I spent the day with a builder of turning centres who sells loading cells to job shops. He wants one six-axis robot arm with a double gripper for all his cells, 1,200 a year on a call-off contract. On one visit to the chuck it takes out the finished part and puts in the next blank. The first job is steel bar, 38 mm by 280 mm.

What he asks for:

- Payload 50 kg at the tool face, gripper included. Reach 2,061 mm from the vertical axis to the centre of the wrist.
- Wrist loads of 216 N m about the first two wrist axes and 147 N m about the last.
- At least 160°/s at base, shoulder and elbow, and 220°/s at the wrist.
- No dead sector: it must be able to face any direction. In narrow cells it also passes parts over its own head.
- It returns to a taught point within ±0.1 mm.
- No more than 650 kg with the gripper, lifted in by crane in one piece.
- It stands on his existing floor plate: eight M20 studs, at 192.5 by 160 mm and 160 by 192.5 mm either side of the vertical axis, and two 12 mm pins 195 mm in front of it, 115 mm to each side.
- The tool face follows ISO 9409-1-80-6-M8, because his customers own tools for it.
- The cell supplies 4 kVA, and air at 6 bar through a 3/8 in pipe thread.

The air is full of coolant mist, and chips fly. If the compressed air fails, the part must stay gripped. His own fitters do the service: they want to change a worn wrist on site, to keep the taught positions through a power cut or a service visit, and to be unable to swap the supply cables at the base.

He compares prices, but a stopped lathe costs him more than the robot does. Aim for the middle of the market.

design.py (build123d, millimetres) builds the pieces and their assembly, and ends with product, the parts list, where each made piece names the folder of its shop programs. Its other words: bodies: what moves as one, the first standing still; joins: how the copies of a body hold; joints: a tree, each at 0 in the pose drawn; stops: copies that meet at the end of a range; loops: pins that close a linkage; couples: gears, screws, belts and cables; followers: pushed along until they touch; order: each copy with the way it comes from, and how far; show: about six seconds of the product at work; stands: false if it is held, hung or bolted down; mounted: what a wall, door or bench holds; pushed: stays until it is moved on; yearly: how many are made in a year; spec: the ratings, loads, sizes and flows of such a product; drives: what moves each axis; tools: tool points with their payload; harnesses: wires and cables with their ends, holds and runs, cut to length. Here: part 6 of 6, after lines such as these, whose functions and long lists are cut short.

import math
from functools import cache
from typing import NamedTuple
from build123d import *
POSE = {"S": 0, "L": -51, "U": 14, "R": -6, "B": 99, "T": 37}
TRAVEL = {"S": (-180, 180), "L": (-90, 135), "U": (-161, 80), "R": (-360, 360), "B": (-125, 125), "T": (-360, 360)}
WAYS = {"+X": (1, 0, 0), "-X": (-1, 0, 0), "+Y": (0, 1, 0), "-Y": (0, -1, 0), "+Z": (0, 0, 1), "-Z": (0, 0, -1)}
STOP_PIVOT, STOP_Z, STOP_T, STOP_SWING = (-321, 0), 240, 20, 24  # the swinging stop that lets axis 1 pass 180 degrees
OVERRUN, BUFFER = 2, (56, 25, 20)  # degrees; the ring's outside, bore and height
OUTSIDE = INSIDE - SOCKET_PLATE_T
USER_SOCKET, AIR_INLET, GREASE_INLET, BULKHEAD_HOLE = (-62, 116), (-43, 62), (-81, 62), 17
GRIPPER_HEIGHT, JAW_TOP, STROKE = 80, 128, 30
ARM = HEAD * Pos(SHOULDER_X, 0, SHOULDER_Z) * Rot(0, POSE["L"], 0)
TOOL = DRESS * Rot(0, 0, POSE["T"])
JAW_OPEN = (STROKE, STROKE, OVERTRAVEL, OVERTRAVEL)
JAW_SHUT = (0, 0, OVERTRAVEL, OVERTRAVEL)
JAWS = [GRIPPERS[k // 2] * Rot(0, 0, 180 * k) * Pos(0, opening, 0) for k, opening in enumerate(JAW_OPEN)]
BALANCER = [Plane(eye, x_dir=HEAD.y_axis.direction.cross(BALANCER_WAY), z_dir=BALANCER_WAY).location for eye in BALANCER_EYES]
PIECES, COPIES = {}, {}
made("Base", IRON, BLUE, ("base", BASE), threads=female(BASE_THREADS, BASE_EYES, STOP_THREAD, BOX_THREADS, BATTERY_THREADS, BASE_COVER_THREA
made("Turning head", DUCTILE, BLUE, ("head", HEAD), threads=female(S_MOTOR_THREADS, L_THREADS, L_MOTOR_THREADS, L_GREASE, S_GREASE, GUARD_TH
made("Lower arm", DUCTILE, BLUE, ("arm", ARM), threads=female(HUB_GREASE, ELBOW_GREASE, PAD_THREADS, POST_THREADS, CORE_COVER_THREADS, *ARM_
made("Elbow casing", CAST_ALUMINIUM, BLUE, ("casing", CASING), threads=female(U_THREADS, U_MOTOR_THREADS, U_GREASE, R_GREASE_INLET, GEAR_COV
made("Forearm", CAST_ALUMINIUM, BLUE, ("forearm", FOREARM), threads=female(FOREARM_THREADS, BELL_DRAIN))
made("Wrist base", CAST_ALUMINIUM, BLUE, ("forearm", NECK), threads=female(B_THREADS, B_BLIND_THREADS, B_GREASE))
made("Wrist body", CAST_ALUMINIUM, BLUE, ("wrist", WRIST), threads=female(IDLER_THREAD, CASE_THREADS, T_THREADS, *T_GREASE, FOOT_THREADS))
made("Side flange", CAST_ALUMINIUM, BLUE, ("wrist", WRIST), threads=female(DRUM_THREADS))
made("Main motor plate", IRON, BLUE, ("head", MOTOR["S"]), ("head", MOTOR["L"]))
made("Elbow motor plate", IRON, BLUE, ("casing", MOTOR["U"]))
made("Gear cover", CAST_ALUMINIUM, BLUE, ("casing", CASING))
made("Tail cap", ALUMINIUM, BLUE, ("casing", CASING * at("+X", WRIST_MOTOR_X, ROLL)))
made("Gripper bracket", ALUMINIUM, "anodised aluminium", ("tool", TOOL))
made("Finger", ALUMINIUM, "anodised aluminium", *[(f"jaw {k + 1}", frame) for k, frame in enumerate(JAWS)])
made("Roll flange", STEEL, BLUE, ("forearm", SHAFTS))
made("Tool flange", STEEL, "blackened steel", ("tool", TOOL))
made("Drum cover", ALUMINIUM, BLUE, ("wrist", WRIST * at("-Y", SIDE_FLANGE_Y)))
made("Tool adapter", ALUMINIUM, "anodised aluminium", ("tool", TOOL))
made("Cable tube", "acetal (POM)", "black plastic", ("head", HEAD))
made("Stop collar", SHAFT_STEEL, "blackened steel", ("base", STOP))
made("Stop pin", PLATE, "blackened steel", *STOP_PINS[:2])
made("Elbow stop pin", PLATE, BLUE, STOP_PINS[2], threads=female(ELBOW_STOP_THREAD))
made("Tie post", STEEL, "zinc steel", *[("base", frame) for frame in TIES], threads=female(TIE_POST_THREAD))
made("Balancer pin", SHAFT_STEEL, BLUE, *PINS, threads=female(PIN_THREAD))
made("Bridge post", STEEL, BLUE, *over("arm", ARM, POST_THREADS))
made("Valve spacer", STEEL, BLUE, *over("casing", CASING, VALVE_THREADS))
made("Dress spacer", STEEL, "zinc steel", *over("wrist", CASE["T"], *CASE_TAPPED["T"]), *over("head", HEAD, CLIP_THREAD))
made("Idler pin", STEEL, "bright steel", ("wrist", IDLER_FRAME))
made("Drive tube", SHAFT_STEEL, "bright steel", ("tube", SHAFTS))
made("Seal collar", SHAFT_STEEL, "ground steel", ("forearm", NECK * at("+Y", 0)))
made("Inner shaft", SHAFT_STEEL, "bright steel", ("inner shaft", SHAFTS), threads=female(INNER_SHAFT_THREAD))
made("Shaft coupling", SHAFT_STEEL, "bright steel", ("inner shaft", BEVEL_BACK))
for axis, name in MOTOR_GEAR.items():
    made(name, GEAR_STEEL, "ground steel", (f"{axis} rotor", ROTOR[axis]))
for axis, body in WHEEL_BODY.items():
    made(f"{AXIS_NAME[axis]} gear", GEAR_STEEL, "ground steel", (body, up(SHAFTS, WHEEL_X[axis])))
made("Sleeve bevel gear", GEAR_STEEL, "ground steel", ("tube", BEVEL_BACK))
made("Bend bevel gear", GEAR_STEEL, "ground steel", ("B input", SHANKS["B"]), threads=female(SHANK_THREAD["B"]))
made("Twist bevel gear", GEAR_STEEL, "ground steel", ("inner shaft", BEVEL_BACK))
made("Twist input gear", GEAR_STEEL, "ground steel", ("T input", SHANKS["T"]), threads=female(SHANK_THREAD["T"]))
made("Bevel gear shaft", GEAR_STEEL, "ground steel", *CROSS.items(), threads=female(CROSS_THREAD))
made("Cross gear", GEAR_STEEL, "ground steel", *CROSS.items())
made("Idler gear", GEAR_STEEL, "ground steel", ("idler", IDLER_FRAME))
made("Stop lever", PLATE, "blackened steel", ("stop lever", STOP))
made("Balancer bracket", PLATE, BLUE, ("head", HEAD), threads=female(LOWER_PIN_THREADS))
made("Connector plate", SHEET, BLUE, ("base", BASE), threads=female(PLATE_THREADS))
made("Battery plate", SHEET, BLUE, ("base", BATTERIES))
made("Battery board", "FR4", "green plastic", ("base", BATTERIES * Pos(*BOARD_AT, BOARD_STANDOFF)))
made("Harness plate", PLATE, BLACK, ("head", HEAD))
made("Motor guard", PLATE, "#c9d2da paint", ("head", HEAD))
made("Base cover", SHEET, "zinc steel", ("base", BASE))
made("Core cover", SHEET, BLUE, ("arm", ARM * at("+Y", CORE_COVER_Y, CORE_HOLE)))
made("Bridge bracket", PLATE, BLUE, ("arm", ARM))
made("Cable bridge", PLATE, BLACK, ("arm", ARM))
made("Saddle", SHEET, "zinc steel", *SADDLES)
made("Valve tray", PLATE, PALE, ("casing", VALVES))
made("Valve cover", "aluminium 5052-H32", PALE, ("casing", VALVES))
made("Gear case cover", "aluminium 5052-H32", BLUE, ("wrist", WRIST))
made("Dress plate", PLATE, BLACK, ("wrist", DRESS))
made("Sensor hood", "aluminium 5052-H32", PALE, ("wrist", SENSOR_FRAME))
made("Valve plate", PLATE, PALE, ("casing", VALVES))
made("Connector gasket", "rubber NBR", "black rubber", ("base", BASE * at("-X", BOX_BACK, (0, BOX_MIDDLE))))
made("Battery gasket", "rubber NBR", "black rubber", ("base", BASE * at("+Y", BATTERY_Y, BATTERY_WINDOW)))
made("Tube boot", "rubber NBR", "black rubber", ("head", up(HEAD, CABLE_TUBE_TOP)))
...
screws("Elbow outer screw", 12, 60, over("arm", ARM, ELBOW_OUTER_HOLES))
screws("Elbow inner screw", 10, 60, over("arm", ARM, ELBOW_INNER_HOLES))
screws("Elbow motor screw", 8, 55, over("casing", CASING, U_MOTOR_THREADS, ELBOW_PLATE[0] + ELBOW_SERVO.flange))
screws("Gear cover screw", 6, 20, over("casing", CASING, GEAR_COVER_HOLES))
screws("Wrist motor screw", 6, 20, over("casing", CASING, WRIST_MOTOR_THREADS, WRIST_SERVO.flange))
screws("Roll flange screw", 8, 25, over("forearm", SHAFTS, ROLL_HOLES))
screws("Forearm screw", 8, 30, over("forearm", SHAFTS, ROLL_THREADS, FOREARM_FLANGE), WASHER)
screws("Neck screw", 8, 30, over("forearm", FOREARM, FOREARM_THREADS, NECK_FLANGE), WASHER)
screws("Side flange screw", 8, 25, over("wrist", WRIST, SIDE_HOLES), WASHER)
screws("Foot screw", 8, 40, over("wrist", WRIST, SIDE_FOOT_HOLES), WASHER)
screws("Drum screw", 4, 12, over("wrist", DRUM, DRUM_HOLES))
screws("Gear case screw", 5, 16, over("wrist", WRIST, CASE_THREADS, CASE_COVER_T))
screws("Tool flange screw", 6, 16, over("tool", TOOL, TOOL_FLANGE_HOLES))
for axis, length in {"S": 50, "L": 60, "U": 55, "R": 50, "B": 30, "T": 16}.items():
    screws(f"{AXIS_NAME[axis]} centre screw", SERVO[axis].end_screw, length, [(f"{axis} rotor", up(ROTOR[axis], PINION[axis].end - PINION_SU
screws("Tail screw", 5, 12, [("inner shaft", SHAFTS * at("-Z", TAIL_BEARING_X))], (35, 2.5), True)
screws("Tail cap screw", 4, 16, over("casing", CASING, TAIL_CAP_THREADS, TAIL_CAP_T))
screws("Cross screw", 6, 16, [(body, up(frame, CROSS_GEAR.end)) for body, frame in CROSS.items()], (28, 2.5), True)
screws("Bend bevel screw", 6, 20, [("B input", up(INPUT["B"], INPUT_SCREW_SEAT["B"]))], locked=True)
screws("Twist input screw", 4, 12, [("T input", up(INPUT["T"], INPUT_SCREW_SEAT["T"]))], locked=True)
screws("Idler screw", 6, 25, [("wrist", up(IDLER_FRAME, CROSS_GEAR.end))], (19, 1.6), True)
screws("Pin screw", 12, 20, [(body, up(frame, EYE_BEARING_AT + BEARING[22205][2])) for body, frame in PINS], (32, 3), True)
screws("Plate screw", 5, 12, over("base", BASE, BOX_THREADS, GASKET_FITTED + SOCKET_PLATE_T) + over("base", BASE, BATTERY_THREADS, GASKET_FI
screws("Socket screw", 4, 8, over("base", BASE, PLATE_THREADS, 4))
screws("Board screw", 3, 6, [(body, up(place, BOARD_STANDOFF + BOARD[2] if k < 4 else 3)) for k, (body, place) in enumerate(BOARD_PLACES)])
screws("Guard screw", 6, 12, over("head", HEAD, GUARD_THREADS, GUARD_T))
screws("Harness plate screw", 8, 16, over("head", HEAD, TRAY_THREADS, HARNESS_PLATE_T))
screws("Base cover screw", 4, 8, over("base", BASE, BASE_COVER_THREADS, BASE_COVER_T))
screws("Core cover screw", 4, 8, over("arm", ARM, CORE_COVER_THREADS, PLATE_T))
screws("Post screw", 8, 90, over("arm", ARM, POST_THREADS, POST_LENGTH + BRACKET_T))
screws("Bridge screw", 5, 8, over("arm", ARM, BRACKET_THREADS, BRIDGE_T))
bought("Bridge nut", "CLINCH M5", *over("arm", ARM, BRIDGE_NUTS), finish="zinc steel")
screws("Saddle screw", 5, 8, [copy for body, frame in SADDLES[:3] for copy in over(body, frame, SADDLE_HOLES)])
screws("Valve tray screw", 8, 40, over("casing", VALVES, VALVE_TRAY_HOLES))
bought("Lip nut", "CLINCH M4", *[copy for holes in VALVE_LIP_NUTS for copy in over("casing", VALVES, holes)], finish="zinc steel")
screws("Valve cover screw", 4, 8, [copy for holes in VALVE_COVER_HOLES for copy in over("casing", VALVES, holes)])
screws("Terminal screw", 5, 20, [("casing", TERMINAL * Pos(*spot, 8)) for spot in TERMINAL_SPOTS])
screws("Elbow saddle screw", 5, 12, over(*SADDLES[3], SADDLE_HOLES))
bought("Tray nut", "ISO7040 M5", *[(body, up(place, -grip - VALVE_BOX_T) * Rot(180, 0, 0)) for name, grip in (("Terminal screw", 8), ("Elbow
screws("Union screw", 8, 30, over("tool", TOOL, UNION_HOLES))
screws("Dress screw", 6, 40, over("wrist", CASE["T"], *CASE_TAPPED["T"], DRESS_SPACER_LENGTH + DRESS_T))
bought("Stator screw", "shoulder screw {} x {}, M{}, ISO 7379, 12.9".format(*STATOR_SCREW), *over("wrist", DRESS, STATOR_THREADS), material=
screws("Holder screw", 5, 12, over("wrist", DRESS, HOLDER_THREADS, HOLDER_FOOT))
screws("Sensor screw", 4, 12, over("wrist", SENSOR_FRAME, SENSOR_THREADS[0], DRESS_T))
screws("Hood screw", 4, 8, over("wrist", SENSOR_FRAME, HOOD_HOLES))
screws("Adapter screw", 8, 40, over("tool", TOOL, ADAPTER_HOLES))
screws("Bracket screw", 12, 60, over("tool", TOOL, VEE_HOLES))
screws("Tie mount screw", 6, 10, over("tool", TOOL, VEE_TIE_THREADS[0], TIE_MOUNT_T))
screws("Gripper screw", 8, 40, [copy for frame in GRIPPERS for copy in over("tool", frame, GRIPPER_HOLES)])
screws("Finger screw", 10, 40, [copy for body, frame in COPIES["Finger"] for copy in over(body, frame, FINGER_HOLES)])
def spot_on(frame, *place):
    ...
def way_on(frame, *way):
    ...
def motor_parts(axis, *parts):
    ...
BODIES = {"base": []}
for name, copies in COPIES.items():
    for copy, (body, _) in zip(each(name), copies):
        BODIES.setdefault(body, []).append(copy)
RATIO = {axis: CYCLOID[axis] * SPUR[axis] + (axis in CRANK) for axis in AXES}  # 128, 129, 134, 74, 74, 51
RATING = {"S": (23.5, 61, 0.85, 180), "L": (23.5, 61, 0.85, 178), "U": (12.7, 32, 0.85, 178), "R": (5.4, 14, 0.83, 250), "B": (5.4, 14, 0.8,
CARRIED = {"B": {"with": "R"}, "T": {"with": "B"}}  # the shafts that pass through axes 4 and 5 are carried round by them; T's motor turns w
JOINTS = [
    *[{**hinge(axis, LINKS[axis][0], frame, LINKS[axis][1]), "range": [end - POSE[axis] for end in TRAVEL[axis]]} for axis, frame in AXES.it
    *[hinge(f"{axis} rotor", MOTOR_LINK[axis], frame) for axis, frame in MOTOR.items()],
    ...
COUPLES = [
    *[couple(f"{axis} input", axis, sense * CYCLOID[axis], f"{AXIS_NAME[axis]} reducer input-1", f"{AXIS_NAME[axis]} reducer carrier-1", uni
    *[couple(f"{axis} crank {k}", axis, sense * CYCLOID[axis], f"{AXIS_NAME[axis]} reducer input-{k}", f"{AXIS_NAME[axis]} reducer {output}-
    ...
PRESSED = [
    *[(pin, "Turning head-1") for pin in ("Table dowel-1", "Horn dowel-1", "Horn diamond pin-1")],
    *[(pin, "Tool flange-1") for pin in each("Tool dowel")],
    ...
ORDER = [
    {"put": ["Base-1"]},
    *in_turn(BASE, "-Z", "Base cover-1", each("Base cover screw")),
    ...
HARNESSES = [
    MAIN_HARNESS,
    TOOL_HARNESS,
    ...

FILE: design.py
product = {
    "name": "Six-axis handling robot, 50 kg, with double gripper",
    "yearly": 1200,
    "pieces": PIECES,
    "bodies": BODIES,
    "joins": [*[[*pair, "press"] for pair in PRESSED], ["Boot clip-1", "Tube boot-1", "clamp"]],
    "joints": JOINTS,
    "couples": COUPLES,
    "followers": [{"joint": "stop lever", "between": ["Stop lever-1", "Stop buffer-1"], "pushed": True}],
    "loops": [{"between": ["balancer rod", "arm"], "at": spot_on(BALANCER[1]), "axis": way_on(ARM, 0, 1, 0)}],
    "stops": [
        *[{"joint": "stop lever", "at": way * STOP_SWING, "between": ["Stop lever-1", "Base-1"]} for way in (-1, 1)],
        *[{"joint": axis, "at": limit + way * OVERRUN - POSE[axis], "between": ["Lower arm-1", f"Stop buffer-{k}"]} for k, axis in ((2, "L"), (3, "U")) for way, limit in zip((-1, 1), TRAVEL[axis])],
        *[{"joint": f"jaw {k + 1}", "at": stroke - opening, "between": [f"Gripper jaw-{k + 1}", f"Gripper body-{k // 2 + 1}"]} for k, opening in enumerate(JAW_OPEN) for stroke in (0, STROKE) if stroke >= JAW_SHUT[k]],
        *[{"joint": f"jaw {k}", "at": 0, "between": [f"Finger-{k}", "Workpiece-1"]} for k in (3, 4)],
    ],
    "drives": [
        # at full reach, 50 kg and the arm ask 2,780 N m of L, of which the gas spring bears 1,560, and 960 N m of U
        *[{"joint": axis, "by": motor_parts(axis), "rated": round(rated * RATIO[axis] * share), "peak": round(peak * RATIO[axis] * share), "speed": speed, "brake": True, **CARRIED.get(axis, {})} for axis, (rated, peak, share, speed) in RATING.items()],
        *[{"joint": f"jaw {k + 1}", "by": [f"Gripper body-{k // 2 + 1}", f"Gripper jaw-{k + 1}"], "rated": 1350, "peak": 1350, "speed": 90} for k in range(len(JAWS))],  # one piston moves both jaws of a gripper in step
    ],
    "tools": [{"on": "Tool flange-1", "at": spot_on(TOOL), "payload_kg": 50}],
    "harnesses": HARNESSES,
    "order": ORDER,
    "show": [
        {"move": {"S": 50, "L": 65, "U": -20, "B": -55}, "seconds": 1.6},
        {"move": {"jaw 1": -STROKE, "jaw 2": -STROKE}, "seconds": 0.5},
        {"move": {"L": 40, "U": -35, "R": 90, "T": 180}, "seconds": 1.3},
        {"move": {"S": -40, "L": 80, "U": 10, "R": 0, "B": -70, "T": 0}, "seconds": 1.5},
        {"move": {"jaw 1": 0, "jaw 2": 0}, "seconds": 0.5},
        {"move": {"S": 0, "L": 0, "U": 0, "B": 0}, "seconds": 1.4},
    ],
    "stands": False,
    "mounted": ["Base-1"],
    "spec": {
        "grams": 587000,
        "volts": 200,
        "watts": 4000,  # 4 kVA
        "mates": [["Tool flange-1", "PCD 80"], ["Air inlet-1", "G3/8"]],  # the air port is the taper form, Rc3/8
        "loads": [{"on": "Tool flange-1", "newtons": 490, "way": WAYS["-Z"]}, *[{"joint": axis, "newton_metres": moment} for axis, moment in (("R", 216), ("B", 216), ("T", 147))]],
        "flows": [{"of": "air", "bar": 6, "in": [OUTSIDE - 15, *AIR_INLET], "out": [OUTSIDE + 20, *AIR_INLET], "bore": 6}],  # it goes on through hoses, valves and the union to the grippers
    },
}
